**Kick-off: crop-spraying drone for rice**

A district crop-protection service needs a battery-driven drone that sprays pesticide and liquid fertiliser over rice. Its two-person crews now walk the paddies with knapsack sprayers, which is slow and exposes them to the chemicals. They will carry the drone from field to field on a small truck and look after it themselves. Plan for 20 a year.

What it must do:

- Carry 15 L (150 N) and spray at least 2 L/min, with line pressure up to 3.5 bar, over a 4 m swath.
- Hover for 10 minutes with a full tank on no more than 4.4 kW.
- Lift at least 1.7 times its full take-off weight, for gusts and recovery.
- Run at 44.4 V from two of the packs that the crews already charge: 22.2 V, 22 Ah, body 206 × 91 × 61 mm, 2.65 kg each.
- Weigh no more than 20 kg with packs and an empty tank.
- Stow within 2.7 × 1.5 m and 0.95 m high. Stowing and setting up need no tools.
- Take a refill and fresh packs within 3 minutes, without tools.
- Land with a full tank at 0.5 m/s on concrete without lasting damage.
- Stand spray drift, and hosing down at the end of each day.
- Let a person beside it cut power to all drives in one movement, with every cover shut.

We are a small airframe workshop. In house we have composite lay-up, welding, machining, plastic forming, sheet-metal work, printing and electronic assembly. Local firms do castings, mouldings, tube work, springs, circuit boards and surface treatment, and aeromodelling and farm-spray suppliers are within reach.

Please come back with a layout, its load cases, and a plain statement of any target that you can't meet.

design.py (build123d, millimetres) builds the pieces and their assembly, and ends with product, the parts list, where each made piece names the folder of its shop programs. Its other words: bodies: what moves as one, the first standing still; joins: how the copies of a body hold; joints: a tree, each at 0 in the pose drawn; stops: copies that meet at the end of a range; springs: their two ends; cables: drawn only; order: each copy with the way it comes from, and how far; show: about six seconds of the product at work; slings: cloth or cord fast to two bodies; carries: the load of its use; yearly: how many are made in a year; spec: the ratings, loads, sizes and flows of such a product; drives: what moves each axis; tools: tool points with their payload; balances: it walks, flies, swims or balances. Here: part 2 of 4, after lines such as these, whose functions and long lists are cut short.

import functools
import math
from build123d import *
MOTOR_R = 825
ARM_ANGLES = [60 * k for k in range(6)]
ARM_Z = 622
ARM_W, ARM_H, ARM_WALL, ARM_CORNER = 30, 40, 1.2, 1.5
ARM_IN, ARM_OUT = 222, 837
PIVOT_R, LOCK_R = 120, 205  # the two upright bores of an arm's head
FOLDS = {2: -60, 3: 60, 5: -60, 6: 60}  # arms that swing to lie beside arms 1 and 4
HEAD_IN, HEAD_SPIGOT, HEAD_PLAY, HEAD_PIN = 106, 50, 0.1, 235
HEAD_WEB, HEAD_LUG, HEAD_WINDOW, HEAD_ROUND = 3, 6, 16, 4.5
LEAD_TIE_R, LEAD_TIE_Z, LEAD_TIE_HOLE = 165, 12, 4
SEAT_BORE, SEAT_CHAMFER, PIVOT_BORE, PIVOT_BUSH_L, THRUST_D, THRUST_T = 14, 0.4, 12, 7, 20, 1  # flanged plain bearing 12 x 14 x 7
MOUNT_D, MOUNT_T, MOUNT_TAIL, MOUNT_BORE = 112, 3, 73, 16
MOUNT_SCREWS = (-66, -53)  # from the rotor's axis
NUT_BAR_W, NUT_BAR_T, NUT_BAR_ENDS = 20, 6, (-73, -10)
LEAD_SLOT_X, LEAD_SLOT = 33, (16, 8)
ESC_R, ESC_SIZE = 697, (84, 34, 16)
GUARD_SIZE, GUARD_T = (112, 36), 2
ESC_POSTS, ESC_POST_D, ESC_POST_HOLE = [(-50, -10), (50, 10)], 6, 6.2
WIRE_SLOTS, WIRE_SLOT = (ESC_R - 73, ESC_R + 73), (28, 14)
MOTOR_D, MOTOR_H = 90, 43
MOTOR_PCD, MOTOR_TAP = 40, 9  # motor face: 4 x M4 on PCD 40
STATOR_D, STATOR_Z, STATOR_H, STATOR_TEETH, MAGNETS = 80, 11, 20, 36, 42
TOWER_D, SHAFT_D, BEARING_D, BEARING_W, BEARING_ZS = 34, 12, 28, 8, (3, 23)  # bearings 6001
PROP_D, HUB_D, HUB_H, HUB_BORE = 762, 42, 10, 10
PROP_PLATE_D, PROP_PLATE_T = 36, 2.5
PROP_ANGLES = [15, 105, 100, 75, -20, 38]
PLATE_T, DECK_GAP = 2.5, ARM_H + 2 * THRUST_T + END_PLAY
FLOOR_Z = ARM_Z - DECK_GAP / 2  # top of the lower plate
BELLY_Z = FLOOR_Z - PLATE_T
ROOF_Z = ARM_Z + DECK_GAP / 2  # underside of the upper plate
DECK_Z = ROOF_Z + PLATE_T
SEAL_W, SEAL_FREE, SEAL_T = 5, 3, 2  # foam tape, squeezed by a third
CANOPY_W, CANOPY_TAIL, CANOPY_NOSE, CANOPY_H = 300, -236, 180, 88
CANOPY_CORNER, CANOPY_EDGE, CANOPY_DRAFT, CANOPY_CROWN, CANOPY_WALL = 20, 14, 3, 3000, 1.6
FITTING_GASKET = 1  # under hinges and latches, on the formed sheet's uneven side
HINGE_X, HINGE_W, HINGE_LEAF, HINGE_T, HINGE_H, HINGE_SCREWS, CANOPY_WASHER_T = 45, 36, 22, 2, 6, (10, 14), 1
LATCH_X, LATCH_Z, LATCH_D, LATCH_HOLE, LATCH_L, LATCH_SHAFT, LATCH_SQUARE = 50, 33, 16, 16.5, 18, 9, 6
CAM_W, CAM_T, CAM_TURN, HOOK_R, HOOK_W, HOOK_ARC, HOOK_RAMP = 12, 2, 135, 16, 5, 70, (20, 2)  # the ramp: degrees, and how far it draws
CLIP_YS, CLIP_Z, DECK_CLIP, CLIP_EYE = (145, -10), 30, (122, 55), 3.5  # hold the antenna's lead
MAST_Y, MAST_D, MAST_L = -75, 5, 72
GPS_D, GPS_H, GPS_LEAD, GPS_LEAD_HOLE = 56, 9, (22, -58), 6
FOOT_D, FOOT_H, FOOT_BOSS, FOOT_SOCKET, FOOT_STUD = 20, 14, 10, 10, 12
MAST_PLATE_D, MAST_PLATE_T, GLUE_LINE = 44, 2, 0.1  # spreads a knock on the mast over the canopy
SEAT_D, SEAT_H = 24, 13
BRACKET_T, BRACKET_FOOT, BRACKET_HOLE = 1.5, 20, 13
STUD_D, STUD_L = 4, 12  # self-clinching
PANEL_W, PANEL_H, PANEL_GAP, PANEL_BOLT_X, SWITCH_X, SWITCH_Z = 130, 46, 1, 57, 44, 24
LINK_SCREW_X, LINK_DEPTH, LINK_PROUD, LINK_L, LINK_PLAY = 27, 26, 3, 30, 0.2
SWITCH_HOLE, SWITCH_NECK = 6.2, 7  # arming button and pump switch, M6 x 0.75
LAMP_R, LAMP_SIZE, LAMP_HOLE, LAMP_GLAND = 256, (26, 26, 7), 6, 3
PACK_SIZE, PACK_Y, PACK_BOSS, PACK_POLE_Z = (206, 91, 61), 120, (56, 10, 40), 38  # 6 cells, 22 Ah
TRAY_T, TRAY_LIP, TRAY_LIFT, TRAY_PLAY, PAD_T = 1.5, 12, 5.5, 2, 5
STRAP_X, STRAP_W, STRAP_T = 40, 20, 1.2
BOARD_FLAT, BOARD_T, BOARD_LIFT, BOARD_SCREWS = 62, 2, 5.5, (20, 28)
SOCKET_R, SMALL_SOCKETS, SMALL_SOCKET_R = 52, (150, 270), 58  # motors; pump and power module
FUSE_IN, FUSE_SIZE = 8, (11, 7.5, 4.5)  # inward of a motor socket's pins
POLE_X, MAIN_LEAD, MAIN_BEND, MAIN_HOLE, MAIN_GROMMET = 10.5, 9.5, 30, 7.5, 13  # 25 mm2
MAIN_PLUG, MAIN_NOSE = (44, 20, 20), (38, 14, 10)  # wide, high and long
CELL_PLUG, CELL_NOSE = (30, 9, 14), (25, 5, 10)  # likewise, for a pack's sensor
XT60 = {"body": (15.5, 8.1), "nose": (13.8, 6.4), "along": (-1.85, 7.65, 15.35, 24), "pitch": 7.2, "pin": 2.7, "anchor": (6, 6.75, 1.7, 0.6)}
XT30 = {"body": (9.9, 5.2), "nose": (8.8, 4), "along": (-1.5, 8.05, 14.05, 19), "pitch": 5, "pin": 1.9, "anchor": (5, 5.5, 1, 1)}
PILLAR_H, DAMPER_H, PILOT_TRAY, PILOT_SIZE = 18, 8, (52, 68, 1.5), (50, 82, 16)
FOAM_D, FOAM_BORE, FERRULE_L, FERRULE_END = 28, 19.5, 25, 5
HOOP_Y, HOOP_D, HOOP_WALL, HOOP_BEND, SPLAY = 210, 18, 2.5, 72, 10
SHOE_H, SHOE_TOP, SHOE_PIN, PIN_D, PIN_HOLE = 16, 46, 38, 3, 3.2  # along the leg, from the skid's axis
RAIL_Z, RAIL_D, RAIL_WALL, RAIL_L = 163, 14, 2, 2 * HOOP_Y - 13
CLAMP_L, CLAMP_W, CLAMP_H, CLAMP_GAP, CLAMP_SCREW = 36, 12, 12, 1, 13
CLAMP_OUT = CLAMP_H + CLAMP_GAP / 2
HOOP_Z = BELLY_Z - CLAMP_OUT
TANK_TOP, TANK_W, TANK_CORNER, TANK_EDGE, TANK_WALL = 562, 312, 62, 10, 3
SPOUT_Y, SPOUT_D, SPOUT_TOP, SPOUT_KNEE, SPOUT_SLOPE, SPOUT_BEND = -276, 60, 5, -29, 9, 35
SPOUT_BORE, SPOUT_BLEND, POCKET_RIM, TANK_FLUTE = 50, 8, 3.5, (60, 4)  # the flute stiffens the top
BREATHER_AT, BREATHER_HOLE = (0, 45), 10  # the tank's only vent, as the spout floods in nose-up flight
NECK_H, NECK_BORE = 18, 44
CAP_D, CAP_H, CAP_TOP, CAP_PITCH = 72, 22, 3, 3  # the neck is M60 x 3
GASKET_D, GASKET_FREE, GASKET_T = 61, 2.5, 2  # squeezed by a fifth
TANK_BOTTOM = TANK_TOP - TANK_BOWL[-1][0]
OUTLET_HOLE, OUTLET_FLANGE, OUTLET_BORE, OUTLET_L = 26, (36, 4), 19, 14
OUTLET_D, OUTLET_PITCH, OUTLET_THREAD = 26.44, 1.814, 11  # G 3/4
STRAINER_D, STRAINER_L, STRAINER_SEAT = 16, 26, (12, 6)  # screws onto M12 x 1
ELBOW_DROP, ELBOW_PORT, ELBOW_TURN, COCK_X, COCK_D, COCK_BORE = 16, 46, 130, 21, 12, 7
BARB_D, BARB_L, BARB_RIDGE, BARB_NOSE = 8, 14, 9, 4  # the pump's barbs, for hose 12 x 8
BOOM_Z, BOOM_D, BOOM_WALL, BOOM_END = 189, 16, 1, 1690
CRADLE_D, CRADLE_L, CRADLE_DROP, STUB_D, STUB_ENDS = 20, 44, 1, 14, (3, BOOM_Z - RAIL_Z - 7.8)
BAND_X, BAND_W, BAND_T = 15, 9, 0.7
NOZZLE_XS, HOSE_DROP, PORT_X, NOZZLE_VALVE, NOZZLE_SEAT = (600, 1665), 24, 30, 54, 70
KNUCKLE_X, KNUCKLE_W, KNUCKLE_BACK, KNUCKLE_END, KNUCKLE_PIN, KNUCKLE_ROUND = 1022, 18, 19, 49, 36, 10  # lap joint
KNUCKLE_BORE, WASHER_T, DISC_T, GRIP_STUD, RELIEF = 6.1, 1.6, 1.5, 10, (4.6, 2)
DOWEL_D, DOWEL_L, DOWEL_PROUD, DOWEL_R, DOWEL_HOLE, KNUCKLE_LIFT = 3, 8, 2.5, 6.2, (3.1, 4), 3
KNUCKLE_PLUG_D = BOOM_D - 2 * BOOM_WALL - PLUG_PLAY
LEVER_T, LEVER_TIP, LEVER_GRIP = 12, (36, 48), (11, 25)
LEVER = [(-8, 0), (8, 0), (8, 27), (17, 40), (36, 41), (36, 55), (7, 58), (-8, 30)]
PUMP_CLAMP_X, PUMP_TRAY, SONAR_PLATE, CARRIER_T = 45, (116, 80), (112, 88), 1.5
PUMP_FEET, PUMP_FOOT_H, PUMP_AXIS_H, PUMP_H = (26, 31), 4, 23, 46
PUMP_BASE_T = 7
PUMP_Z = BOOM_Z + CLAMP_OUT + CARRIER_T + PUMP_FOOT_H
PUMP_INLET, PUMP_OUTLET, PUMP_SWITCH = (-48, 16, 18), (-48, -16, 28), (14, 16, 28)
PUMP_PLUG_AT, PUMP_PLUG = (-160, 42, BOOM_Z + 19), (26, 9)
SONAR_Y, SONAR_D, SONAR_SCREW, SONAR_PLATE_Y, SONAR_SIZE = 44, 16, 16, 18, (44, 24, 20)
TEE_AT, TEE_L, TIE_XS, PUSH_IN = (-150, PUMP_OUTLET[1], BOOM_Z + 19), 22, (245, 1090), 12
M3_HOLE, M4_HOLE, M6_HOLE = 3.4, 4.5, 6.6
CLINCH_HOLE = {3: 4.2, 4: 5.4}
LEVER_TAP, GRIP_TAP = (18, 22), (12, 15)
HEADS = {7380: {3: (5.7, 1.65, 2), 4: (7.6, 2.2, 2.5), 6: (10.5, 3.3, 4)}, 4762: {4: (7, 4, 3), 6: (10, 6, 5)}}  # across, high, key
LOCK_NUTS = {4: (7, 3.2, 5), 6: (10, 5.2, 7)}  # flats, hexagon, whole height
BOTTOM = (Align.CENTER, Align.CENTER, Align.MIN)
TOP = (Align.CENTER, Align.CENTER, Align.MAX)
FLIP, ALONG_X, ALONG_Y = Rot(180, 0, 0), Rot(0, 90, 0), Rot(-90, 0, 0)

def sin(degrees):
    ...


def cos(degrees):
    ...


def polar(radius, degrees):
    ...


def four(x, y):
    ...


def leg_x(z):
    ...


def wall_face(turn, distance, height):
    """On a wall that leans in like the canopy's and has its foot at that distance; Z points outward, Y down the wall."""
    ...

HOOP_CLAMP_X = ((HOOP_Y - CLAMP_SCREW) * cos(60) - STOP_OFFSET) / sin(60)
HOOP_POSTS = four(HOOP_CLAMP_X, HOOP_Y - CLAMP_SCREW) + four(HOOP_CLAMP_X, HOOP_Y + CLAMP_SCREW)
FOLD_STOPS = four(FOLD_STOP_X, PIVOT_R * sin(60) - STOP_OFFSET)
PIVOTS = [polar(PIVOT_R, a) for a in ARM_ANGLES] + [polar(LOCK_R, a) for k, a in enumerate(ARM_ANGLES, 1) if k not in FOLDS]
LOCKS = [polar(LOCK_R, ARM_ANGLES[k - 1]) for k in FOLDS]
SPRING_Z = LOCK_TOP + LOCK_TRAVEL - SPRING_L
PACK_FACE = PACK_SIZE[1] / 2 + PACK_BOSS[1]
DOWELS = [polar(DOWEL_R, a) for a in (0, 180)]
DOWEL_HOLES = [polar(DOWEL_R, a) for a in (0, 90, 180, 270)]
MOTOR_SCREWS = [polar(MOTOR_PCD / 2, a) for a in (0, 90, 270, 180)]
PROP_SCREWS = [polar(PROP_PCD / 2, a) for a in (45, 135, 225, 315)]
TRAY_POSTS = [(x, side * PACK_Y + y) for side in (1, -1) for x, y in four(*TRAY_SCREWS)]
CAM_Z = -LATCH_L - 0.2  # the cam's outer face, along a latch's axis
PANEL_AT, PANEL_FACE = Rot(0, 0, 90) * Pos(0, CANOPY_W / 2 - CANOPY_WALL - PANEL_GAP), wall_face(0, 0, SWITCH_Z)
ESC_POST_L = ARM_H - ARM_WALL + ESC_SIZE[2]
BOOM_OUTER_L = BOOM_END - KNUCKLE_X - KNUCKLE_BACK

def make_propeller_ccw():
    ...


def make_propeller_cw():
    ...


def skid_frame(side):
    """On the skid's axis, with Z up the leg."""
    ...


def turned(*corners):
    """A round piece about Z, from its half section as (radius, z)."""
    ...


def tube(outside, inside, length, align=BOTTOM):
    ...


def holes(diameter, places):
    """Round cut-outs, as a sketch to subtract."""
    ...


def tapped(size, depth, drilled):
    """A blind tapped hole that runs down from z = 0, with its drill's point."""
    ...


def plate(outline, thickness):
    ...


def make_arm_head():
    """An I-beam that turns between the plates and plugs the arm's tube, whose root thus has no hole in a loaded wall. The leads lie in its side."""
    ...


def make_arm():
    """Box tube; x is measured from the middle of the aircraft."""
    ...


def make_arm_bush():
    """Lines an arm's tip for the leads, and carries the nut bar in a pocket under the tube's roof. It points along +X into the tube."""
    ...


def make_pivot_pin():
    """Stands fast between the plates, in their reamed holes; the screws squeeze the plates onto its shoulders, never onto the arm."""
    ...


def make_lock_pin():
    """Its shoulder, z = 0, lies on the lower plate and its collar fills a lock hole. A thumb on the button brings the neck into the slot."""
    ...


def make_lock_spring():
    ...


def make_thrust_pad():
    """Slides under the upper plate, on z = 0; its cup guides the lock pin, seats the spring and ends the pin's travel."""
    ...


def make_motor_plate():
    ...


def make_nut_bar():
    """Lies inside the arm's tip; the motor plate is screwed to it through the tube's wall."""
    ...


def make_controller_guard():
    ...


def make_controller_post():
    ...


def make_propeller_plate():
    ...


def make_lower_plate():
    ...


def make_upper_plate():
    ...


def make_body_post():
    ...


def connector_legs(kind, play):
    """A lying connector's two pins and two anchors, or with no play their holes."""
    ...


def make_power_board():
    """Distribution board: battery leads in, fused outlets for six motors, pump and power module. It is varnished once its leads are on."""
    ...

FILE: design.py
def make_filler_neck():
    """Threaded M60 x 3, and spin-welded into the end of the spout, which is z = 0."""
    r, spigot, bore, c = SPOUT_D / 2, SPOUT_BORE / 2, NECK_BORE / 2, 1.5
    return turned((bore, -TANK_WALL), (spigot, -TANK_WALL), (spigot, 0), (r, 0), (r, NECK_H - c), (r - c, NECK_H), (bore, NECK_H))


def barb_outline():
    """From the root to the tip, as (radius, length): a seat for the clip, and a ridge that stretches the hose."""
    ridge = BARB_L - BARB_NOSE
    return [(BARB_D / 2, 0), (BARB_D / 2, ridge), (BARB_RIDGE / 2, ridge), (BARB_RIDGE / 2, ridge + 0.5), (BARB_D / 2 - 0.2, BARB_L)]


def make_tank_outlet():
    """Threaded G 3/4 for the elbow's nut, and spin-welded into the tank's floor, which is z = 0. The strainer passes through it."""
    (flange, thick), r, bore, end, c = OUTLET_FLANGE, OUTLET_D / 2, OUTLET_BORE / 2, -OUTLET_FLANGE[1] - OUTLET_L, 1
    return turned((bore, end), (r - c, end), (r, end + c), (r, -thick), (flange / 2, -thick), (flange / 2, 0), (OUTLET_HOLE / 2, 0),
                  (OUTLET_HOLE / 2, TANK_WALL), (bore, TANK_WALL))


# Boom


def boom_tube(start, end, pins):
    with BuildPart() as boom:
        with Locations(Pos(start, 0) * ALONG_X):
            add(tube(BOOM_D, BOOM_D - 2 * BOOM_WALL, end - start))
        with Locations(*[(x, 0) for x in pins]):
            Hole(PIN_HOLE / 2)
    return boom.part


def make_centre_boom():
    return boom_tube(KNUCKLE_BACK - KNUCKLE_X, KNUCKLE_X - KNUCKLE_BACK, (KNUCKLE_PIN - KNUCKLE_X, KNUCKLE_X - KNUCKLE_PIN))


def make_outer_boom():
    return boom_tube(0, BOOM_OUTER_L, (KNUCKLE_PIN - KNUCKLE_BACK,))


def knuckle(hole, dowels, dowel_hole, depth):
    """Half of a rule joint about Z. Its square corner stops the boom straight, its flank stops it folded, and two dowels lock it in both places."""
    half, plug = KNUCKLE_W / 2, KNUCKLE_PLUG_D / 2
    with BuildPart() as piece:
        with BuildSketch(Plane.XY.offset(-half)) as plan:
            Polygon((-KNUCKLE_BACK, -half), (half, -half), (half, half), (-KNUCKLE_BACK, half), align=None)
            fillet(plan.vertices().sort_by_distance((half, -half))[0], KNUCKLE_ROUND)
        extrude(amount=KNUCKLE_W)
        Box(KNUCKLE_W, KNUCKLE_W, KNUCKLE_W, align=BOTTOM, mode=Mode.SUBTRACT)
        with Locations(*dowels):
            Cylinder(dowel_hole / 2, depth, align=TOP, mode=Mode.SUBTRACT)
        with Locations(ALONG_X):
            add(turned((0, -KNUCKLE_END), (plug - 1, -KNUCKLE_END), (plug, 1 - KNUCKLE_END), (plug, -KNUCKLE_BACK), (0, -KNUCKLE_BACK)))
        Hole(hole / 2)
        with Locations((-KNUCKLE_PIN, 0)):
            Hole(PIN_D / 2)
    return piece.part


def make_inner_knuckle():
    return knuckle(6, DOWELS, DOWEL_D, KNUCKLE_W / 2)


def make_outer_knuckle():
    return knuckle(KNUCKLE_BORE, DOWEL_HOLES, *DOWEL_HOLE)


def lever_outline():
    with BuildSketch() as outline:
        Polygon(*LEVER, align=None)
        for corner, radius in ((2, 12), (3, 12), (6, 5), (7, 20)):
            fillet(outline.vertices().sort_by_distance(LEVER[corner])[0], radius)
    return outline.sketch


def make_lever():
    """The cranked nut that clamps a boom knuckle."""
    with BuildPart() as lever:
        with BuildSketch(Plane.XZ):
            add(lever_outline())
        extrude(amount=LEVER_T / 2, both=True)
        with Locations(FLIP):
            add(tapped(6, *LEVER_TAP), mode=Mode.SUBTRACT)
        with Locations(Pos(LEVER_TIP[0], 0, LEVER_TIP[1]) * ALONG_X):
            add(tapped(6, *GRIP_TAP), mode=Mode.SUBTRACT)
    return lever.part


def make_lever_grip():
    r, length, neck = LEVER_GRIP[0] / 2, LEVER_GRIP[1], RELIEF[0] / 2
    return turned((0, -GRIP_STUD), (2.4, -GRIP_STUD), (3, 0.6 - GRIP_STUD), (3, -RELIEF[1]), (neck, -RELIEF[1]), (neck, 0), (r, 0), (r, length - 10), (r - 2, length), (0, length))


def pump_tray_outline():
    with BuildSketch() as outline:
        RectangleRounded(*PUMP_TRAY, 8)
        add(holes(M4_HOLE, four(*PUMP_FEET)), mode=Mode.SUBTRACT)
        add(holes(CLINCH_HOLE[4], four(PUMP_CLAMP_X, CLAMP_SCREW)), mode=Mode.SUBTRACT)
        RectangleRounded(56, 32, 8, mode=Mode.SUBTRACT)
    return outline.sketch


def make_pump_tray():
    return plate(pump_tray_outline(), CARRIER_T)


def sonar_plate_outline():
    with BuildSketch() as outline:
        with Locations((0, SONAR_PLATE_Y)):
            RectangleRounded(*SONAR_PLATE, 12)
        add(holes(M4_HOLE, four(PUMP_CLAMP_X, CLAMP_SCREW)), mode=Mode.SUBTRACT)
        add(holes(SONAR_D + 1, [(0, SONAR_Y)]), mode=Mode.SUBTRACT)
        add(holes(M3_HOLE, [(-SONAR_SCREW, SONAR_Y), (SONAR_SCREW, SONAR_Y)]), mode=Mode.SUBTRACT)
        RectangleRounded(56, 32, 8, mode=Mode.SUBTRACT)
    return outline.sketch


def make_sonar_plate():
    return plate(sonar_plate_outline(), CARRIER_T)


# Bought: motor, a 100 rpm/V outrunner with 36 slots and 42 poles


def make_motor_base():
    seat, (low, high) = BEARING_D / 2, BEARING_ZS
    with BuildPart() as base:
        add(turned((seat, 0), (MOTOR_D / 2 - 4, 0), (MOTOR_D / 2 - 1, 3), (MOTOR_D / 2 - 1, 6), (MOTOR_D / 2 - 3, 6), (MOTOR_D / 2 - 5, 3), (25, 3), (25, MOTOR_TAP),
                   (TOWER_D / 2 + 0.5, MOTOR_TAP), (TOWER_D / 2 + 0.5, STATOR_Z), (TOWER_D / 2, STATOR_Z), (TOWER_D / 2, high + BEARING_W), (seat, high + BEARING_W),
                   (seat, high), (seat - 2, high), (seat - 2, low + BEARING_W), (seat, low + BEARING_W)))
        with Locations(*MOTOR_SCREWS):
            Cylinder(2, MOTOR_TAP, align=BOTTOM, mode=Mode.SUBTRACT)
        with PolarLocations(LEAD_SLOT_X, 4, start_angle=45):
            Hole(6.5)
    return base.part


def stator_teeth(width, inner, outer):
    with BuildSketch() as teeth:
        with PolarLocations((inner + outer) / 2, STATOR_TEETH):
            Rectangle(outer - inner, width)
    return teeth.sketch


def make_motor_stator():
    with BuildPart() as stator:
        with BuildSketch(Plane.XY.offset(STATOR_Z)):
            Circle(31)
            add(stator_teeth(2.4, 30, STATOR_D / 2 - 0.1))
            Circle(TOWER_D / 2, mode=Mode.SUBTRACT)
            with PolarLocations(23.5, 8):
                Circle(4.5, mode=Mode.SUBTRACT)
        extrude(amount=STATOR_H)
    return stator.part


def make_motor_winding():
    with BuildPart() as winding:
        with BuildSketch(Plane.XY.offset(STATOR_Z - 2.5)):
            add(stator_teeth(4.8, 31.5, 38.5))
        extrude(amount=STATOR_H + 5)
        with Locations((0, 0, STATOR_Z - 4)):
            add(tube(70, 64, 2))
        extrude(Pos(0, 0, STATOR_Z) * stator_teeth(2.4, 30, 40), amount=STATOR_H, mode=Mode.SUBTRACT)
    return winding.part


def make_motor_magnets():
    r, low, high = MOTOR_D / 2, STATOR_Z - 4, STATOR_Z + STATOR_H + 2
    with BuildPart() as ring:
        add(turned((r - 2, low), (r, low), (r, 20), (r - 0.6, 20.6), (r - 0.6, 23.4), (r, 24), (r, high), (r - 2, high)))
        with BuildSketch(Plane.XY.offset(STATOR_Z)):
            with PolarLocations(STATOR_D / 2 + 2, MAGNETS):
                Rectangle(3, 4.8)
        extrude(amount=STATOR_H)
    return ring.part


def make_motor_bell():
    r, rim, hub = MOTOR_D / 2, STATOR_Z + STATOR_H + 2, BEARING_ZS[1] + BEARING_W
    with BuildPart() as bell:
        add(turned((SHAFT_D / 2, hub), (8.5, hub), (8.5, rim), (17, rim), (19, 38), (r - 4, 38), (r - 2, 36), (r - 2, rim), (r, rim), (r, 38), (r - 3, 41),
                   (HUB_D / 2, 41), (HUB_D / 2 - 1, MOTOR_H), (SHAFT_D / 2, MOTOR_H)))
        with Locations(*PROP_SCREWS):
            Hole(2)
        with PolarLocations(31, 8):
            Hole(7.5)
    return bell.part


def make_motor_shaft():
    r, top = SHAFT_D / 2, MOTOR_H + HUB_H - 2
    return turned((3, 1), (8.5, 1), (8.5, BEARING_ZS[0]), (r, BEARING_ZS[0]), (r, MOTOR_H), (HUB_BORE / 2 - 0.03, MOTOR_H), (HUB_BORE / 2 - 0.03, top - 0.5), (HUB_BORE / 2 - 0.5, top), (3, top))


def make_bearing_outer():
    return tube(BEARING_D, 17.3, BEARING_W)


def make_bearing_inner():
    return tube(17.1, SHAFT_D, BEARING_W)


# Bought: electrics


def case(length, width, height, corner=3):
    with BuildPart() as box:
        with BuildSketch():
            RectangleRounded(length, width, corner)
        extrude(amount=height)
        chamfer(box.edges().group_by(Axis.Z)[-1], 1)
    return box.part


def make_speed_controller():
    with BuildPart() as controller:
        add(case(*ESC_SIZE))
        with Locations(*[(0, side * ESC_SIZE[1] / 2, z) for side in (-1, 1) for z in (4, 8, 12)]):
            Box(ESC_SIZE[0] - 14, 4, 2, mode=Mode.SUBTRACT)
    return controller.part


def keyed(width, height):
    """The section of a connector, with two bevelled corners that let it in one way only."""
    with BuildSketch() as section:
        Rectangle(width, height)
        chamfer(section.vertices().group_by(Axis.X)[0], height / 4)
    return section.sketch


def make_battery():
    """Its boss holds the monitoring board, the keyed main socket and, below this, the socket for balancing and temperature."""
    length, width, height = PACK_SIZE
    socket_shape = keyed(*MAIN_NOSE[:2])
    with BuildPart() as pack:
        Box(length, width, height, align=BOTTOM)
        fillet(pack.edges(), 4)
        with BuildSketch(Plane.XZ.offset(width / 2)):
            with Locations((0, height / 2)):
                RectangleRounded(PACK_BOSS[0], PACK_BOSS[2], 4)
        extrude(amount=PACK_BOSS[1])
        with BuildSketch(Plane.XZ.offset(PACK_FACE)):
            with Locations((0, PACK_POLE_Z)):
                add(socket_shape)
            with Locations((0, PACK_POLE_Z / 2)):
                Rectangle(*CELL_NOSE[:2])
        extrude(amount=-MAIN_NOSE[2], mode=Mode.SUBTRACT)
    return pack.part


def make_battery_plug():
    nose = keyed(MAIN_NOSE[0] + 0.05, MAIN_NOSE[1] + 0.05)
    with BuildPart() as plug:
        with BuildSketch(Plane.XZ):
            RectangleRounded(*MAIN_PLUG[:2], 3)
        extrude(amount=MAIN_PLUG[2])
        extrude(Plane.XZ * nose, amount=-MAIN_NOSE[2])
        with Locations(*[Pos(x, 0) * ALONG_Y for x in (-POLE_X, POLE_X)]):
            Hole(MAIN_LEAD / 2)
    return plug.part


def make_cell_sensor():
    """Plugs in under a pack's main plug and reads its cells and thermistor. Its output is isolated, as the packs are in series."""
    with BuildPart() as sensor:
        Box(CELL_PLUG[0], CELL_PLUG[2], CELL_PLUG[1], align=(Align.CENTER, Align.MAX, Align.CENTER))
        Box(CELL_NOSE[0] + 0.05, CELL_NOSE[2], CELL_NOSE[1] + 0.05, align=(Align.CENTER, Align.MIN, Align.CENTER))
    return sensor.part


def make_link_socket():
    """Its flange, z = 0, bears on the back of the panel."""
    mouth = keyed(*MAIN_NOSE[:2])
    with BuildPart() as shell:
        with BuildSketch(Plane.XY.offset(LINK_PROUD)):
            RectangleRounded(*MAIN_PLUG[:2], 3)
        extrude(amount=-LINK_PROUD - LINK_DEPTH)
        with BuildSketch():
            RectangleRounded(2 * LINK_SCREW_X + 8, MAIN_PLUG[1] + 3, 4)
            add(holes(3, [(LINK_SCREW_X, 0), (-LINK_SCREW_X, 0)]), mode=Mode.SUBTRACT)
        extrude(amount=-8)
        extrude(Pos(0, 0, LINK_PROUD) * mouth, amount=-MAIN_NOSE[2], mode=Mode.SUBTRACT)
    return shell.part


def make_link_plug():
    """Joins the packs in series through its fuse; a hand pulls it out by its bar."""
    nose = keyed(MAIN_NOSE[0] + 0.05, MAIN_NOSE[1] + 0.05)
    with BuildPart() as plug:
        with BuildSketch():
            RectangleRounded(*MAIN_PLUG[:2], 3)
        extrude(amount=LINK_L)
        extrude(nose, amount=-MAIN_NOSE[2])
        with BuildSketch(Plane.XY.offset(LINK_L)):
            SlotOverall(MAIN_PLUG[0] + 26, MAIN_PLUG[1])
        extrude(amount=10)
        fillet(plug.edges().group_by(Axis.Z)[-1], 3)
    return plug.part


def make_strap():
    """Goes round battery, pad and tray; z = 0 is the tray's underside."""
    high = TRAY_T + PAD_T + PACK_SIZE[2]
    with BuildSketch() as load:
        Rectangle(PACK_SIZE[1], high, align=(Align.CENTER, Align.MIN))
        fillet(load.vertices().group_by(Axis.Y)[-1], 4)
    with BuildPart() as strap:
        with BuildSketch(Plane.YZ):
            offset(load.sketch, STRAP_T)
            add(load.sketch, mode=Mode.SUBTRACT)
        extrude(amount=STRAP_W / 2, both=True)
    return strap.part


def socket(kind):
    """Lies on the board with its two pins at x = 0 and its nose along +X."""
    back, shoulder, end, _ = kind["along"]
    legs, body, nose, across = connector_legs(kind, 0.1), keyed(*kind["body"]), keyed(*kind["nose"]), Pos(0, 0, kind["body"][1] / 2) * Plane.YZ.location
    with BuildPart() as shell:
        extrude(across * Pos(0, 0, back) * body, amount=shoulder - back)
        extrude(across * Pos(0, 0, shoulder) * nose, amount=end - shoulder)
        extrude(Pos(0, 0, kind["body"][1] / 2) * legs, amount=kind["body"][1] / 2 + BOARD_T + 1, dir=(0, 0, -1))
        with Locations((kind["anchor"][0], 0, kind["body"][1] / 2)):
            Box(1, 2 * kind["anchor"][1], 1, align=TOP)
    return shell.part


def plug(kind):
    _, shoulder, end, tail = kind["along"]
    body, mouth, across = keyed(*kind["body"]), keyed(*[side - 0.05 for side in kind["nose"]]), Pos(shoulder, 0, kind["body"][1] / 2) * Plane.YZ.location
    with BuildPart() as shell:
        extrude(across * body, amount=tail - shoulder)
        extrude(across * mouth, amount=end - shoulder + 0.3, mode=Mode.SUBTRACT)
    return shell.part


def make_pump_plug():
    """A sealed pair in the pump's three leads, along Z."""
    (length, d), bore = PUMP_PLUG, 2.6
    return turned((bore, -length / 2), (d / 2 - 1, -length / 2), (d / 2, -length / 4), (d / 2, length / 4), (d / 2 - 1, length / 2), (bore, length / 2))


def make_lead_clip():
    with BuildPart() as clip:
        add(case(12, 12, 1.5, 2))
        Box(6, 6, CLIP_EYE + 3, align=BOTTOM)
        with Locations(Pos(0, 0, CLIP_EYE) * ALONG_X):
            Cylinder(1.6, 12, mode=Mode.SUBTRACT)
    return clip.part


def make_lead_tie():
    """Through an arm head's web and round the leads on its +Y side."""
    with BuildPart() as tie:
        with BuildSketch(Plane.YZ):
            with Locations((2.1, 0)):
                RectangleRounded(HEAD_WEB + 6.2, 2 * LEAD_TIE_Z - 1, 1)
                Rectangle(HEAD_WEB + 4.2, 2 * LEAD_TIE_Z - 3, mode=Mode.SUBTRACT)
        extrude(amount=1.25, both=True)
    return tie.part


def make_autopilot():
    with BuildPart() as pilot:
        add(case(*PILOT_SIZE, 6))
        with Locations((0, 0, PILOT_SIZE[2])):
            with GridLocations(15, 12, 3, 4):
                Box(10, 4, 6, mode=Mode.SUBTRACT)
    return pilot.part


def make_status_lamp():
    with BuildPart() as lamp:
        add(case(*LAMP_SIZE))
        Cylinder(LAMP_HOLE / 2 - 0.2, LAMP_GLAND, align=TOP)
    return lamp.part


def make_antenna():
    r = GPS_D / 2
    return turned((0, 0), (r - 3, 0), (r, 2), (r, GPS_H - 4), (r - 6, GPS_H - 1), (r - 16, GPS_H), (0, GPS_H))


def make_sonar():
    with BuildPart() as sonar:
        add(case(*SONAR_SIZE))
        Cylinder(SONAR_D / 2, 9, align=TOP)
        with GridLocations(2 * SONAR_SCREW, 0, 2, 1):
            Cylinder(1.5, 8, align=BOTTOM, mode=Mode.SUBTRACT)
    return sonar.part


def switch(width, button, reach):
    """A miniature panel switch; its shoulder, z = 0, bears on the back of the panel."""
    with BuildPart() as piece:
        Box(width, 9, 11, align=TOP)
        with Locations((-3, 0, -11), (3, 0, -11)):
            Box(0.8, 2, 5, align=TOP)
        Cylinder(3, SWITCH_NECK, align=BOTTOM)
        Cylinder(button / 2, reach, align=BOTTOM)
    return piece.part


def make_arming_button():
    return switch(9, 4.4, 12)


def make_pump_switch():
    return switch(13, 3, 17)


def thin_nut(flats, bore, high):
    with BuildPart() as nut:
        with BuildSketch():
            RegularPolygon(flats / 2, 6, major_radius=False)
            Circle(bore / 2, mode=Mode.SUBTRACT)
        extrude(amount=high)
    return nut.part


def make_pillar():
    with BuildPart() as pillar:
        with BuildSketch():
            RegularPolygon(2.75, 6, major_radius=False)
        extrude(amount=PILLAR_H)
        Cylinder(1.5, 8, align=TOP)
        with Locations((0, 0, PILLAR_H)):
            Cylinder(1.5, 8, align=TOP, mode=Mode.SUBTRACT)
    return pillar.part


def make_damper():
    return turned((0, -6), (1.5, -6), (1.5, 0), (4, 0), (4, 1), (3.2, DAMPER_H / 2), (4, DAMPER_H - 1), (4, DAMPER_H), (1.5, DAMPER_H), (1.5, 2.5), (0, 2.5))


def make_grommet(length, width, sheet, wall=1.5):
    """For a round or oval hole in a sheet that lies from z = 0 up."""
    outline = lambda grow: SlotOverall(length + grow, width + grow) if length > width else Circle((width + grow) / 2)
    neck, lip, bore = outline(0), outline(4), outline(-2 * wall)
    with BuildPart() as grommet:
        extrude(neck, amount=sheet)
        extrude(lip, amount=-1.2)
        extrude(Pos(0, 0, sheet) * lip, amount=1.2)
        extrude(bore, amount=10, both=True, mode=Mode.SUBTRACT)
    return grommet.part


# Bought: bearings, hinges, latches and seals


def make_pivot_bush():
    """Its flange's running face is z = 0."""
    r, bore = SEAT_BORE / 2 + 0.02, PIVOT_BORE / 2 + 0.02
    return turned((bore + 0.3, 0), (THRUST_D / 2, 0), (THRUST_D / 2, THRUST_T), (r, THRUST_T), (r, PIVOT_BUSH_L - 0.4), (r - 0.3, PIVOT_BUSH_L), (bore, PIVOT_BUSH_L), (bore, 0.3))


def leaf_outline():
    with BuildSketch() as outline:
        RectangleRounded(HINGE_W, HINGE_LEAF, 2, align=(Align.CENTER, Align.MIN))
        add(holes(M4_HOLE, [(side * HINGE_SCREWS[0], HINGE_SCREWS[1]) for side in (1, -1)]), mode=Mode.SUBTRACT)
    return outline.sketch


def hinge_half(knuckles, width):
    """A leaf that lies along +Y under its knuckles, whose axis is X."""
    r = HINGE_H - HINGE_T - 0.2
    with BuildPart() as half:
        extrude(Pos(0, 0, -HINGE_H) * leaf_outline(), amount=HINGE_T)
        with Locations(*[(x, 0) for x in knuckles]):
            Cylinder(r, width, rotation=(0, 90, 0))
            Box(width, r, HINGE_H - HINGE_T, align=(Align.CENTER, Align.MIN, Align.MAX))
    return half.part


def make_hinge_base():
    """With the pin, and the lug that stops the open canopy."""
    with BuildPart() as base:
        add(hinge_half((-3 * HINGE_W / 8, 3 * HINGE_W / 8), HINGE_W / 4))
        Cylinder(2, HINGE_W, rotation=(0, 90, 0))
        with Locations((0, HINGE_LEAF - 3)):
            Box(6, 6, 2 * (HINGE_H - HINGE_T))
    return base.part


def make_hinge_leaf():
    with BuildPart() as leaf:
        with Locations(Rot(-90, 0, 0) * Rot(0, 0, 180)):
            add(hinge_half((0,), HINGE_W / 2 - 0.2))
        Cylinder(2.02, HINGE_W, rotation=(0, 90, 0), mode=Mode.SUBTRACT)
    return leaf.part


def make_hinge_gasket():
    with BuildPart() as gasket:
        extrude(Rot(-90, 0, 0) * Rot(0, 0, 180) * Pos(0, 0, -HINGE_H) * leaf_outline(), amount=-FITTING_GASKET)
    return gasket.part


def make_latch_body():
    """Its flange bears on z = 0; two lugs leave the cam a quarter turn."""
    r, bore = LATCH_D / 2, LATCH_SHAFT / 2 + 0.05
    with BuildPart() as body:
        add(turned((bore, -LATCH_L), (r, -LATCH_L), (r, 0), (r + 2.5, 0), (r + 2.5, 1), (r + 1.5, 2), (bore, 2)))
        with Locations(*[Rot(0, 0, CAM_TURN + turn) * Pos(2.7, side * (CAM_W / 2 + 0.6), -LATCH_L) for turn, side in ((0, -1), (90, 1))]):
            Box(1.4, 1.2, CAM_T, align=TOP)
    return body.part


def make_latch_knob():
    r = LATCH_SHAFT / 2
    with BuildPart() as knob:
        add(turned((0, CAM_Z), (r, CAM_Z), (r, 2.1), (r + 3, 2.1), (r + 3, 4), (0, 4)))
        with BuildSketch(Plane.XZ):
            with Locations((0, 3)):
                RectangleRounded(24, 10, 3, align=(Align.CENTER, Align.MIN))
        extrude(amount=2, both=True)
        with Locations((0, 0, CAM_Z)):
            Box(LATCH_SQUARE, LATCH_SQUARE, CAM_T - 0.2, align=TOP)
        with Locations((0, 0, CAM_Z - CAM_T)):
            Cylinder(2, 10, align=BOTTOM, mode=Mode.SUBTRACT)
    return knob.part


def make_latch_cam():
    """A hook about the latch's axis. The ramp at its tip draws the canopy down onto the seal."""
    out, tip, (ramp, draw) = HOOK_R + HOOK_W, CAM_TURN - HOOK_ARC, HOOK_RAMP
    with BuildPart() as cam:
        with BuildSketch(Plane.XY.offset(CAM_Z)):
            with BuildLine():
                inner = CenterArc((0, 0), HOOK_R, tip + ramp, HOOK_ARC - ramp)
                outer = CenterArc((0, 0), out, tip, HOOK_ARC)
                Polyline(inner @ 0, polar(HOOK_R + draw, tip), outer @ 0)
                Line(inner @ 1, outer @ 1)
            make_face()
            with Locations(polar((out - CAM_W / 2) / 2, CAM_TURN)):
                SlotOverall(out + CAM_W / 2, CAM_W, rotation=CAM_TURN)
            Rectangle(LATCH_SQUARE + 0.1, LATCH_SQUARE + 0.1, mode=Mode.SUBTRACT)
        extrude(amount=CAM_T, dir=(0, 0, -1))
    return cam.part


def make_canopy_seal():
    with BuildPart() as seal:
        with BuildSketch():
            with Locations((0, (CANOPY_NOSE + CANOPY_TAIL) / 2)):
                for grow, mode in ((SEAL_W / 2, Mode.ADD), (-SEAL_W / 2, Mode.SUBTRACT)):
                    RectangleRounded(CANOPY_W + 2 * grow, CANOPY_NOSE - CANOPY_TAIL + 2 * grow, CANOPY_CORNER + grow, mode=mode)
        extrude(amount=SEAL_FREE)
    return seal.part


# Bought: spray line


def make_filler_cap():
    """The neck's rim is z = 0."""
    r, neck, top = CAP_D / 2, SPOUT_D / 2, GASKET_T + CAP_TOP
    with BuildPart() as cap:
        add(turned((0, GASKET_T), (neck, GASKET_T), (neck, top - CAP_H), (r, top - CAP_H), (r, top - 2), (r - 2, top), (0, top)))
        with PolarLocations(r + 1.5, 18):
            Hole(3)
    return cap.part


def make_breather():
    """Snaps into the tank's top, which is z = 0; its stem is a little larger than the hole."""
    stem, lip = BREATHER_HOLE / 2 + 0.3, -TANK_WALL - 0.5
    return turned((1.5, lip - 3), (stem - 1, lip - 3), (stem + 0.7, lip), (stem, lip), (stem, 0), (9, 0), (9, 10), (7, 12), (1.5, 12))


def make_strainer():
    r, seat = STRAINER_D / 2, STRAINER_SEAT[0] / 2
    with BuildPart() as strainer:
        add(turned((seat, 0), (r, 0), (r, STRAINER_L - 2), (seat, STRAINER_L), (0, STRAINER_L), (0, STRAINER_L - 2), (seat, STRAINER_L - 2)))
        with Locations((0, 0, STRAINER_SEAT[1] + 1)):
            with PolarLocations(r - 1, 10):
                Box(4, 2, STRAINER_L - STRAINER_SEAT[1] - 4, align=BOTTOM, mode=Mode.SUBTRACT)
    return strainer.part


def make_outlet_elbow():
    """Its face, z = 0, carries gasket and strainer; the stopcock and the push-in port lie along +X."""
    seat, high, level = STRAINER_SEAT[0] / 2, STRAINER_SEAT[1], Pos(0, 0, -ELBOW_DROP)
    with BuildPart() as elbow:
        add(turned((0, -ELBOW_DROP - 7), (6, -ELBOW_DROP - 7), (8, -ELBOW_DROP - 5), (8, -3), (12, -3), (12, 0), (seat, 0), (seat, high), (0, high)))
        with Locations(level * ALONG_X):
            add(turned((0, 0), (7, 0), (7, COCK_X + 7), (9, COCK_X + 9), (9, ELBOW_PORT - 3), (8, ELBOW_PORT - 3), (8, ELBOW_PORT), (0, ELBOW_PORT)))
        with Locations(level * Pos(COCK_X, 0) * ALONG_Y):
            Cylinder(COCK_D / 2 + 2.5, 20)
            Cylinder(COCK_D / 2 + 0.03, 20, mode=Mode.SUBTRACT)
        with Locations(level * ALONG_X):
            add(turned((0, 0), (COCK_BORE / 2, 0), (COCK_BORE / 2, ELBOW_PORT - PUSH_IN), (6, ELBOW_PORT - PUSH_IN), (6, ELBOW_PORT), (0, ELBOW_PORT)), mode=Mode.SUBTRACT)
        with Locations(level * Pos(0, 0, -4)):
            Cylinder(4, 2 * ELBOW_DROP, align=BOTTOM, mode=Mode.SUBTRACT)
    return elbow.part


def make_outlet_nut():
    """Ribbed for the hand, and captive on the elbow, whose face is z = 0."""
    r, top = OUTLET_D / 2, GASKET_T + OUTLET_THREAD - 1
    with BuildPart() as nut:
        add(turned((8.2, -5.5), (r + 2, -5.5), (r + 3, -4.5), (r + 3, top), (r, top), (r, -3), (8.2, -3)))
        with Locations((0, 0, top)):
            with PolarLocations(r + 3, 6):
                Cylinder(2.2, top + 3, align=TOP)
    return nut.part


def make_stopcock():
    """The elbow's plug, about Z; a collar at each end keeps it in. It is open when its handle lies along the hose."""
    r = COCK_D / 2
    with BuildPart() as cock:
        add(turned((0, -12), (r + 1, -12), (r + 1, -10.05), (r, -10.05), (r, 10.05), (r + 1, 10.05), (r + 1, 13), (0, 13)))
        with BuildSketch(Plane.XY.offset(13)):
            SlotOverall(18, 4)
        extrude(amount=8)
        with Locations(ALONG_X):
            Cylinder(COCK_BORE / 2, 2 * COCK_D, mode=Mode.SUBTRACT)
    return cock.part


def make_pump_head():
    """Foot, crank case, valve chamber and pressure switch, with the way that the liquid takes."""
    x, ports = PUMP_OUTLET[0], [Pos(*port) * Rot(0, -90, 0) for port in (PUMP_INLET, PUMP_OUTLET)]
    barb = turned((0, 0), *barb_outline(), (0, BARB_L))
    with BuildPart() as head:
        with BuildSketch(Plane.YZ.offset(x)):
            with Locations((0, PUMP_H / 2)):
                RectangleRounded(52, PUMP_H, 9)
        extrude(amount=-4 - x)
        with BuildSketch():
            with GridLocations(0, 2 * PUMP_FEET[1] - 8, 1, 2):
                RectangleRounded(2 * PUMP_FEET[0] + 14, 24, 6)
        extrude(amount=PUMP_BASE_T)
        with Locations((x - PUMP_SWITCH[0] / 2, 0, PUMP_AXIS_H)):
            Box(*PUMP_SWITCH)
        with Locations(*ports):
            add(barb)
        with Locations(*four(*PUMP_FEET)):
            Cylinder(M4_HOLE / 2, PUMP_BASE_T, align=BOTTOM, mode=Mode.SUBTRACT)
        with Locations(Pos(-4, 0, PUMP_AXIS_H) * ALONG_X):
            Cylinder(13, 22, align=TOP, mode=Mode.SUBTRACT)
            Cylinder(22, 60, align=BOTTOM, mode=Mode.SUBTRACT)
        with Locations(Pos(-39, 0, PUMP_AXIS_H) * ALONG_X):
            Cylinder(19, 8, mode=Mode.SUBTRACT)
        with Locations(*[port * Pos(0, 0, -8) for port in ports]):
            Cylinder(2.5, 24, align=BOTTOM, mode=Mode.SUBTRACT)
    return head.part


def make_pump_motor():
    return turned((3.05, 0), (22, 0), (22, 58), (19, 61), (10, 61), (10, 65), (0, 65), (0, 61), (3.05, 61), (3.05, 54), (12.5, 54), (12.5, 6), (3.05, 6))


def make_pump_rotor():
    with BuildPart() as rotor:
        add(turned((0, -18), (3, -18), (3, 6.2), (12, 6.2), (12, 53.8), (3, 53.8), (3, 60), (0, 60)))
        with Locations((1.5, 0, -11)):
            Cylinder(9, 8)  # the eccentric that works the diaphragm
    return rotor.part


def make_tee():
    """Push-in tee: 12 mm in from +X, 8 mm out to -X and +Y."""
    with BuildPart() as tee:
        for turn, hose in ((ALONG_X, 12), (Rot(0, -90, 0), 8), (ALONG_Y, 8)):
            with Locations(turn):
                add(turned((0, 0), (5, 0), (5, 6), (hose / 2 + 3, 8), (hose / 2 + 3, TEE_L - 3), (hose / 2 + 2, TEE_L - 3), (hose / 2 + 2, TEE_L), (0, TEE_L)))
        for turn, hose in ((ALONG_X, 12), (Rot(0, -90, 0), 8), (ALONG_Y, 8)):
            with Locations(turn):
                add(turned((0, 0), (2.5, 0), (2.5, TEE_L - PUSH_IN), (hose / 2, TEE_L - PUSH_IN), (hose / 2, TEE_L), (0, TEE_L)), mode=Mode.SUBTRACT)
    return tee.part


def nozzle_body(ports, valve):
    """Hangs under the boom, whose axis is X: saddle, push-in ports, and the anti-drip valve on one side."""
    with BuildPart() as body:
        with Locations((0, 0, -CLAMP_GAP / 2)):
            Box(CLAMP_W, CLAMP_L, CLAMP_H, align=TOP)
        add(turned((0, -10), (5.5, -10), (5.5, -14), (8.5, -17), (8.5, -NOZZLE_SEAT), (7, -NOZZLE_SEAT), (7, -NOZZLE_SEAT - 10), (0, -NOZZLE_SEAT - 10)))
        with Locations(Pos(0, 0, -NOZZLE_VALVE) * Rot(-90 * valve, 0, 0)):
            add(turned((0, 0), (8, 0), (10, 12), (10, 18), (14, 18), (14, 36), (11, 40), (0, 40)))
        ends = [Pos(0, 0, -HOSE_DROP) * Rot(0, 90 * side, 0) for side in ports]
        with Locations(*ends):
            add(turned((0, 0), (5.5, 0), (5.5, 14), (7, 16), (7, PORT_X - 3), (6, PORT_X - 3), (6, PORT_X), (0, PORT_X)))
        with Locations(*ends):
            add(turned((0, 0), (2.5, 0), (2.5, PORT_X - PUSH_IN), (4, PORT_X - PUSH_IN), (4, PORT_X), (0, PORT_X)), mode=Mode.SUBTRACT)
        with Locations((0, 0, 3 - HOSE_DROP)):
            Cylinder(3, 80, align=TOP, mode=Mode.SUBTRACT)
        with Locations(ALONG_X):
            Cylinder(BOOM_D / 2, 2 * CLAMP_W, mode=Mode.SUBTRACT)
        with GridLocations(0, 2 * CLAMP_SCREW, 1, 2):
            Cylinder(2, CLAMP_OUT, align=TOP, mode=Mode.SUBTRACT)
    return body.part


def make_inner_nozzle():
    return nozzle_body((-1, 1), 1)


def make_end_nozzle():
    return nozzle_body((-1,), -1)


def make_nozzle_cap():
    with BuildPart() as cap:
        add(turned((7, 0), (12, 0), (12, -14), (9, -19), (5, -19), (5, -13), (7, -13)))
        with GridLocations(26, 0, 2, 1):
            Box(6, 4, 13, align=TOP)
    return cap.part


def make_nozzle_tip():
    with BuildPart() as tip:
        add(turned((3, -10), (7, -10), (7, -13), (5, -13), (5, -23), (3.5, -25), (0.6, -25), (0.6, -22), (3, -20)))
        with Locations((0, 0, -25)):
            Box(12, 1, 4, mode=Mode.SUBTRACT)
    return tip.part

def hose(outside, inside, corners, radii):
    with BuildPart() as piece:
        with BuildLine() as path:
            FilletPolyline(*corners, radius=radii)
        with BuildSketch(Plane(corners[0], z_dir=Vector(corners[1]) - Vector(corners[0]))):
            Circle(outside / 2)
            Circle(inside / 2, mode=Mode.SUBTRACT)
        sweep(path=path.line)
    return piece.part


def make_suction_hose():
    """A loose loop, which lets the boom spring against the tank and the elbow come down with its strainer."""
    (x, y, z), port = PUMP_INLET, lambda along: (ELBOW * Pos(along, 0, -ELBOW_DROP)).position
    return hose(12, BARB_D, [port(ELBOW_PORT - PUSH_IN), port(ELBOW_PORT + 20), (x - 52, y + 44, PUMP_Z + z + 57), (x - 52, y, PUMP_Z + z), (x, y, PUMP_Z + z)], 35)


def make_delivery_hose():
    (x, y, z), (tee_x, _, tee_z) = PUMP_OUTLET, TEE_AT
    return hose(12, BARB_D, [(x, y, PUMP_Z + z), (x - 27, y, PUMP_Z + z), (tee_x + TEE_L + 12, y, tee_z), (tee_x + TEE_L - PUSH_IN, y, tee_z)], 35)


def hose_to_nozzle(side):
    """From beside the boom, over the rail, in a shallow loop to the inner nozzle."""
    port = NOZZLE_XS[0] - PORT_X
    return [(side * x, side * y, BOOM_Z - drop) for x, y, drop in ((335, HOSE_DROP, 0), (455, 8, HOSE_DROP + 9), (port - 35, 0, HOSE_DROP), (port + PUSH_IN, 0, HOSE_DROP))]


def make_left_hose():
    x, y, z = TEE_AT
    return hose(8, 5, [(x - TEE_L + PUSH_IN, y, z), (x - TEE_L - 12, y, z), (18 - TIE_XS[0], -HOSE_DROP, BOOM_Z), *hose_to_nozzle(-1)], [40, 40, 250, 250, 250])


def make_right_hose():
    x, y, z = TEE_AT
    return hose(8, 5, [(x, y + TEE_L - PUSH_IN, z), (x, HOSE_DROP, z), (-90, HOSE_DROP, BOOM_Z), *hose_to_nozzle(1)], [17, 80, 250, 250, 250])


def make_outer_hose():
    """From an inner nozzle to an end nozzle. It passes right under the fold's axis, so that folding bends it and does not pull it."""
    start, end = NOZZLE_XS[0] + PORT_X - PUSH_IN, NOZZLE_XS[1] - PORT_X + PUSH_IN
    sags = [(start, 0), (start + 45, 0), (790, 11), (KNUCKLE_X - 60, 0), (TIE_XS[1] + 30, 0), (1380, 17), (end - 45, 0), (end, 0)]
    return hose(8, 5, [(x, 0, -HOSE_DROP - sag) for x, sag in sags], 300)


def make_hose_clip():
    with BuildPart() as clip:
        add(tube(12.6, 11.4, 6, Align.CENTER))  # crimped: the hose's wall is squeezed by 15%
        with Locations((0, -7.2, 0)):
            Box(5, 2.8, 6)
    return clip.part


def make_boom_band():
    """A worm-drive band round boom and cradle, which lie along X; its screw is upright, on the +Y side."""
    lip = -math.degrees(math.asin(2 * CRADLE_DROP / CRADLE_D))
    side = [polar(CRADLE_D / 2, lip), polar(BOOM_D / 2, lip + math.degrees(math.acos(BOOM_D / CRADLE_D)))]
    with BuildSketch() as gripped:
        Circle(CRADLE_D / 2)
        split(bisect_by=Plane.XZ.offset(CRADLE_DROP))
        Circle(BOOM_D / 2)
        Polygon(*side, *[(-x, y) for x, y in side[::-1]], align=None)
    with BuildPart() as band:
        with BuildSketch(Plane.YZ):
            offset(gripped.sketch, BAND_T)
            with Locations((CRADLE_D / 2 + 3.5, 0)):
                Rectangle(8, 14)
            add(gripped.sketch, mode=Mode.SUBTRACT)
        extrude(amount=BAND_W / 2, both=True)
        with BuildSketch(Plane.XY.offset(7)):
            with Locations((0, CRADLE_D / 2 + 3.5)):
                RegularPolygon(3.5, 6, major_radius=False)
        extrude(amount=4)
    return band.part


def make_cable_tie():
    """Round the boom (along X) and a hose below it."""
    def loop(grow):
        big, small, lean = BOOM_D / 2 + grow, 4 + grow, math.degrees(math.asin((BOOM_D / 2 - 4) / HOSE_DROP))
        with BuildSketch() as shape:
            Circle(big)
            with Locations((0, -HOSE_DROP)):
                Circle(small)
            side = [polar(big, -lean), (small * cos(lean), -HOSE_DROP - small * sin(lean))]
            Polygon(*side[::-1], *[(-x, y) for x, y in side], align=None)
        return shape.sketch

    band = loop(1) - loop(0)
    with BuildPart() as tie:
        extrude(Plane.YZ * band, amount=1.8, both=True)
    return tie.part


def make_ferrule():
    r, bore = FOAM_D / 2, FOAM_BORE / 2
    return turned((bore, 0), (r, 0), (r, FERRULE_L - 4), (r - 4, FERRULE_L), (0, FERRULE_L), (0, FERRULE_L - FERRULE_END), (bore, FERRULE_L - FERRULE_END))


def make_boom_plug():
    bore = BOOM_D / 2 - BOOM_WALL + 0.2
    return turned((bore - 2, -10), (bore - 0.8, -10), (bore, -9), (bore, 0), (BOOM_D / 2, 0), (BOOM_D / 2, 2), (BOOM_D / 2 - 2, 3), (0, 3), (0, 0), (bore - 2, 0))


# Bought: fasteners


@functools.cache
def make_screw(standard, size, length):
    """ISO 7380 (button) or ISO 4762 (cap)."""
    across, high, key = HEADS[standard][size]
    r = across / 2
    crown = [(r, 0.15 * high), (0.9 * r, 0.4 * high), (0.7 * r, 0.75 * high), (0.41 * r, high)] if standard == 7380 else [(r, 0.9 * high), (0.9 * r, high)]
    with BuildPart() as screw:
        add(turned((0, -length), (0.39 * size, -length), (size / 2, 0.12 * size - length), (size / 2, 0), (r, 0), *crown, (0, high)))
        with BuildSketch(Plane.XY.offset(high)):
            RegularPolygon(key / 2, 6, major_radius=False)
        extrude(amount=-0.55 * high, mode=Mode.SUBTRACT)
    return screw.part


@functools.cache
def make_lock_nut(size):
    flats, body, high = LOCK_NUTS[size]
    with BuildPart() as nut:
        with BuildSketch():
            RegularPolygon(flats / 2, 6, major_radius=False)
        extrude(amount=body)
        with Locations((0, 0, body)):
            Cone(0.47 * flats, 0.4 * flats, high - body, align=BOTTOM)
        Hole(size / 2)
    return nut.part


def make_clinch_nut(size, across, high):
    shank = CLINCH_HOLE[size] / 2
    return turned((size / 2, -0.9), (shank, -0.9), (shank, 0), (across / 2, 0), (across / 2, high), (size / 2, high))


def make_stud():
    r = STUD_D / 2
    return turned((0, 0), (r, 0), (r, STUD_L - 0.5), (r - 0.45, STUD_L), (0, STUD_L))


def make_pin(length):
    """A spring pin as it sits, pressing on its hole."""
    r, bore, end = PIN_D / 2 + 0.025, PIN_D / 2 - 0.6, length / 2
    return turned((bore, -end), (r - 0.3, -end), (r, 0.5 - end), (r, end - 0.5), (r - 0.3, end), (bore, end))


def make_dowel():
    r = DOWEL_D / 2
    return turned((0, 0), (r - 0.15, 0), (r, 0.5), (r, DOWEL_L - 0.5), (r - 0.15, DOWEL_L), (0, DOWEL_L))


# Where things stand
ARMS = [Rot(0, 0, angle) * Pos(0, 0, ARM_Z) for angle in ARM_ANGLES]
TIPS = [arm * Pos(MOTOR_R, 0, ARM_H / 2) for arm in ARMS]
MOTORS = [tip * Pos(0, 0, MOUNT_T) for tip in TIPS]
ROTORS = [motor * Rot(0, 0, blade - arm) for motor, blade, arm in zip(MOTORS, PROP_ANGLES, ARM_ANGLES)]
CONTROLLERS = [arm * Pos(ESC_R, 0, -ARM_H / 2 - ESC_SIZE[2]) for arm in ARMS]
LAMP = ARMS[4] * Pos(LAMP_R, ARM_W / 2, 0) * ALONG_Y
DECK = Pos(0, 0, DECK_Z)
FOLDING, FIXED = [ARMS[k - 1] for k in FOLDS], [arm for k, arm in enumerate(ARMS, 1) if k not in FOLDS]
LEAD_SIDES = [math.copysign(1, FOLDS.get(k, -1)) for k in range(1, 7)]  # leads lie on the side that their arm folds to, so that folding slackens them
LOWER_BUSH, UPPER_BUSH = Pos(0, 0, -ARM_H / 2 - THRUST_T), Pos(0, 0, ARM_H / 2 + THRUST_T) * FLIP
PANEL = DECK * PANEL_AT
LINK = PANEL * PANEL_FACE * Pos(0, 0, -BRACKET_T)
SWITCHES = [LINK * Pos(x, 0) for x in (SWITCH_X, -SWITCH_X)]
CLIPS = [DECK * Pos(*DECK_CLIP) * Rot(0, 0, 90), *[DECK * wall_face(-90, CANOPY_W / 2, CLIP_Z) * Pos(-y, 0, -CANOPY_WALL) * FLIP for y in CLIP_YS]]
BOARD_Z = FLOOR_Z + BOARD_LIFT
BOARD_TOP = BOARD_Z + BOARD_T
PILOT_TRAY_Z = BOARD_TOP + PILLAR_H + DAMPER_H
PILOT_Z = PILOT_TRAY_Z + PILOT_TRAY[2] + 2
SOCKETS = [Rot(0, 0, angle) * Pos(SOCKET_R, 0, BOARD_TOP) for angle in ARM_ANGLES]
OUTLETS = [Rot(0, 0, angle) * Pos(SMALL_SOCKET_R, 0, BOARD_TOP) for angle in SMALL_SOCKETS]
TRAYS = [Rot(0, 0, turn) * Pos(0, PACK_Y, DECK_Z + TRAY_LIFT) for turn in (0, 180)]
PACKS = [tray * Pos(0, 0, TRAY_T + PAD_T) for tray in TRAYS]
PACK_PLUGS = [pack * Pos(0, -PACK_FACE, PACK_POLE_Z) for pack in PACKS]
CELL_SENSORS = [pack * Pos(0, -PACK_FACE, PACK_POLE_Z / 2) for pack in PACKS]
MODULE_AT, RECEIVER_AT, RADIO_AT = (0, -207), (50, -183), (-52, -183)
MODULE_SIZE, RECEIVER_SIZE, RADIO_SIZE = (40, 28, 10), (46, 27, 12), (53, 24, 11)
MAST = Pos(0, MAST_Y, DECK_Z + CANOPY_H)
MAST_PLATE = MAST * Pos(0, 0, -CANOPY_WALL - GLUE_LINE - MAST_PLATE_T)
SEAT_Z = FOOT_H + MAST_L + SEAT_H - 2 * FOOT_SOCKET
SKIDS = [skid_frame(side) for side in (1, -1)]
SHOES = [skid * Pos(0, y) for skid in SKIDS for y in (HOOP_Y, -HOOP_Y)]
HOOP_CLAMPS = [Pos(x, y, HOOP_Z) for x, y in four(HOOP_CLAMP_X, HOOP_Y)]
NECK = Pos(0, SPOUT_Y, TANK_TOP + SPOUT_TOP + NECK_H)
ELBOW = Pos(0, 0, TANK_BOTTOM - OUTLET_FLANGE[1] - OUTLET_L - GASKET_T) * Rot(0, 0, ELBOW_TURN)
COCK = ELBOW * Pos(COCK_X, 0, -ELBOW_DROP) * ALONG_Y
BOOM = Pos(0, 0, BOOM_Z)
SIDES = [BOOM, BOOM * Rot(0, 0, 180)]
CROSSINGS = [Pos(side * leg_x(RAIL_Z), 0, RAIL_Z) for side in (1, -1)]
KNUCKLES = [side * Pos(KNUCKLE_X, 0) for side in SIDES]
LEVERS = [knuckle_at * Pos(0, 0, KNUCKLE_W / 2 + DISC_T) * Rot(0, 0, 180) for knuckle_at in KNUCKLES]
NOZZLES = [side * Pos(x, 0) for x in NOZZLE_XS for side in SIDES]
CRADLES = [side * Pos(leg_x(RAIL_Z), 0) for side in SIDES]
PUMP = Pos(0, 0, PUMP_Z)
PUMP_SHAFT = PUMP * Pos(-4, 0, PUMP_AXIS_H) * ALONG_X
CLIP_AT = (BARB_L - BARB_NOSE) / 2
HOSE_CLIPS = [PUMP * Pos(*port) * Pos(-CLIP_AT, 0) * ALONG_X * Rot(0, 0, ear) for port, ear in ((PUMP_INLET, 180), (PUMP_OUTLET, 0))]
PUMP_LINE = Pos(*PUMP_PLUG_AT) * Rot(0, 0, -25) * ALONG_X
SONAR = Pos(0, SONAR_Y, BOOM_Z - CLAMP_OUT)


def at(points, z):
    return [Pos(x, y, z) for x, y in points]


def placed(piece, places):
    return [place * piece for place in places]


def each(places, *offsets):
    """Every offset, at every place."""
    return [place * offset for place in places for offset in offsets]


if __name__ == "__main__":
    assembly = Compound(children=[
        Pos(0, 0, BELLY_Z) * make_lower_plate(),  # Lower plate-1
        Pos(0, 0, ROOF_Z) * make_upper_plate(),  # Upper plate-1
        *placed(make_body_post(), at(HOOP_POSTS + FOLD_STOPS, FLOOR_Z)),  # Body post
        *placed(make_screw(7380, 4, 10), at(HOOP_POSTS + FOLD_STOPS, DECK_Z) + each(at(FOLD_STOPS, BELLY_Z), FLIP)),  # Post screw
        *placed(make_arm(), ARMS),  # Arm
        *placed(make_arm_head(), ARMS),  # Arm head
        *placed(make_pin(ARM_W), each(ARMS, Pos(HEAD_PIN, 0) * ALONG_Y)),  # Head pin
        *placed(make_arm_bush(), each(ARMS, Pos(ARM_OUT, 0) * Rot(0, 0, 180))),  # Arm bush
        *placed(make_pivot_bush(), each(ARMS, Pos(PIVOT_R, 0) * LOWER_BUSH, Pos(LOCK_R, 0) * LOWER_BUSH, Pos(PIVOT_R, 0) * UPPER_BUSH)
                + each(FIXED, Pos(LOCK_R, 0) * UPPER_BUSH)),  # Pivot bush
        *placed(make_pivot_pin(), at(PIVOTS, FLOOR_Z)),  # Pivot pin
        *placed(tube(12, 6.4, WASHER_T), at(PIVOTS, DECK_Z) + each(at(PIVOTS, BELLY_Z), FLIP)),  # Pivot washer
        *placed(make_screw(7380, 6, 12), at(PIVOTS, DECK_Z + WASHER_T) + each(at(PIVOTS, BELLY_Z - WASHER_T), FLIP)),  # Pivot screw
        *placed(make_lock_pin(), at(LOCKS, FLOOR_Z)),  # Lock pin
        *placed(make_lock_spring(), at(LOCKS, FLOOR_Z + SPRING_Z)),  # Lock spring
        *placed(make_thrust_pad(), each(FOLDING, Pos(LOCK_R, 0) * UPPER_BUSH)),  # Thrust pad
        *placed(make_lead_tie(), [arm * Pos(LEAD_TIE_R, 0) * Rot(0, 0, 90 - 90 * side) for arm, side in zip(ARMS, LEAD_SIDES)]),  # Lead tie
        *placed(make_grommet(*WIRE_SLOT, ARM_WALL), each(ARMS, *at([(x, 0) for x in WIRE_SLOTS], -ARM_H / 2))),  # Arm grommet
        *placed(make_motor_plate(), TIPS),  # Motor plate
        *placed(make_nut_bar(), each(TIPS, Pos(0, 0, -ARM_WALL))),  # Nut bar
        *placed(make_screw(7380, 4, 10), each(TIPS, *at([(x, 0) for x in MOUNT_SCREWS], MOUNT_T))),  # Motor plate screw
        *placed(make_screw(4762, 4, 10), each(each(TIPS, *at(MOTOR_SCREWS[:3], 0)), FLIP)),  # Motor screw
        *placed(make_screw(4762, 4, 16), each(TIPS, Pos(*MOTOR_SCREWS[3], -ARM_WALL - NUT_BAR_T) * FLIP)),  # Long motor screw
        *placed(make_motor_base(), MOTORS),  # Motor base
        *placed(make_motor_stator(), MOTORS),  # Motor stator
        *placed(make_motor_winding(), MOTORS),  # Motor winding
        *placed(make_bearing_outer(), each(MOTORS, *[Pos(0, 0, z) for z in BEARING_ZS])),  # Bearing outer ring
        *placed(make_bearing_inner(), each(ROTORS, *[Pos(0, 0, z) for z in BEARING_ZS])),  # Bearing inner ring
        *placed(make_motor_shaft(), ROTORS),  # Motor shaft
        *placed(make_motor_bell(), ROTORS),  # Motor bell
        *placed(make_motor_magnets(), ROTORS),  # Motor magnet ring
        *placed(make_propeller_ccw(), each(ROTORS[0::2], Pos(0, 0, MOTOR_H))),  # Propeller CCW
        *placed(make_propeller_cw(), each(ROTORS[1::2], Pos(0, 0, MOTOR_H))),  # Propeller CW
        *placed(make_propeller_plate(), each(ROTORS, Pos(0, 0, MOTOR_H + HUB_H))),  # Propeller plate
        *placed(make_screw(7380, 4, 20), each(ROTORS, *at(PROP_SCREWS, MOTOR_H + HUB_H + PROP_PLATE_T))),  # Propeller screw
        *placed(make_speed_controller(), CONTROLLERS),  # Speed controller
        *placed(make_controller_guard(), each(CONTROLLERS, Pos(0, 0, -GUARD_T))),  # Controller guard
        *placed(make_controller_post(), each(CONTROLLERS, *at(ESC_POSTS, 0))),  # Controller post
        *placed(make_screw(7380, 3, 8), each(CONTROLLERS, *at(ESC_POSTS, ESC_POST_L + ARM_WALL), *each(at(ESC_POSTS, -GUARD_T), FLIP))),  # Controller screw
        LAMP * make_status_lamp(),  # Status lamp-1
        *placed(tube(CLINCH_HOLE[3], 3, PLATE_T + BOARD_LIFT), at(four(*BOARD_SCREWS), BELLY_Z) + at(TRAY_POSTS, ROOF_Z)),  # Standoff
        Pos(0, 0, BOARD_Z) * make_power_board(),  # Power board-1
        *placed(socket(XT60), SOCKETS),  # Motor socket
        *placed(case(*FUSE_SIZE, 2), each(SOCKETS, Pos(-FUSE_IN, XT60["pitch"] / 2))),  # Motor fuse
        *placed(plug(XT60), SOCKETS),  # Motor plug
        *placed(socket(XT30), OUTLETS),  # Small socket
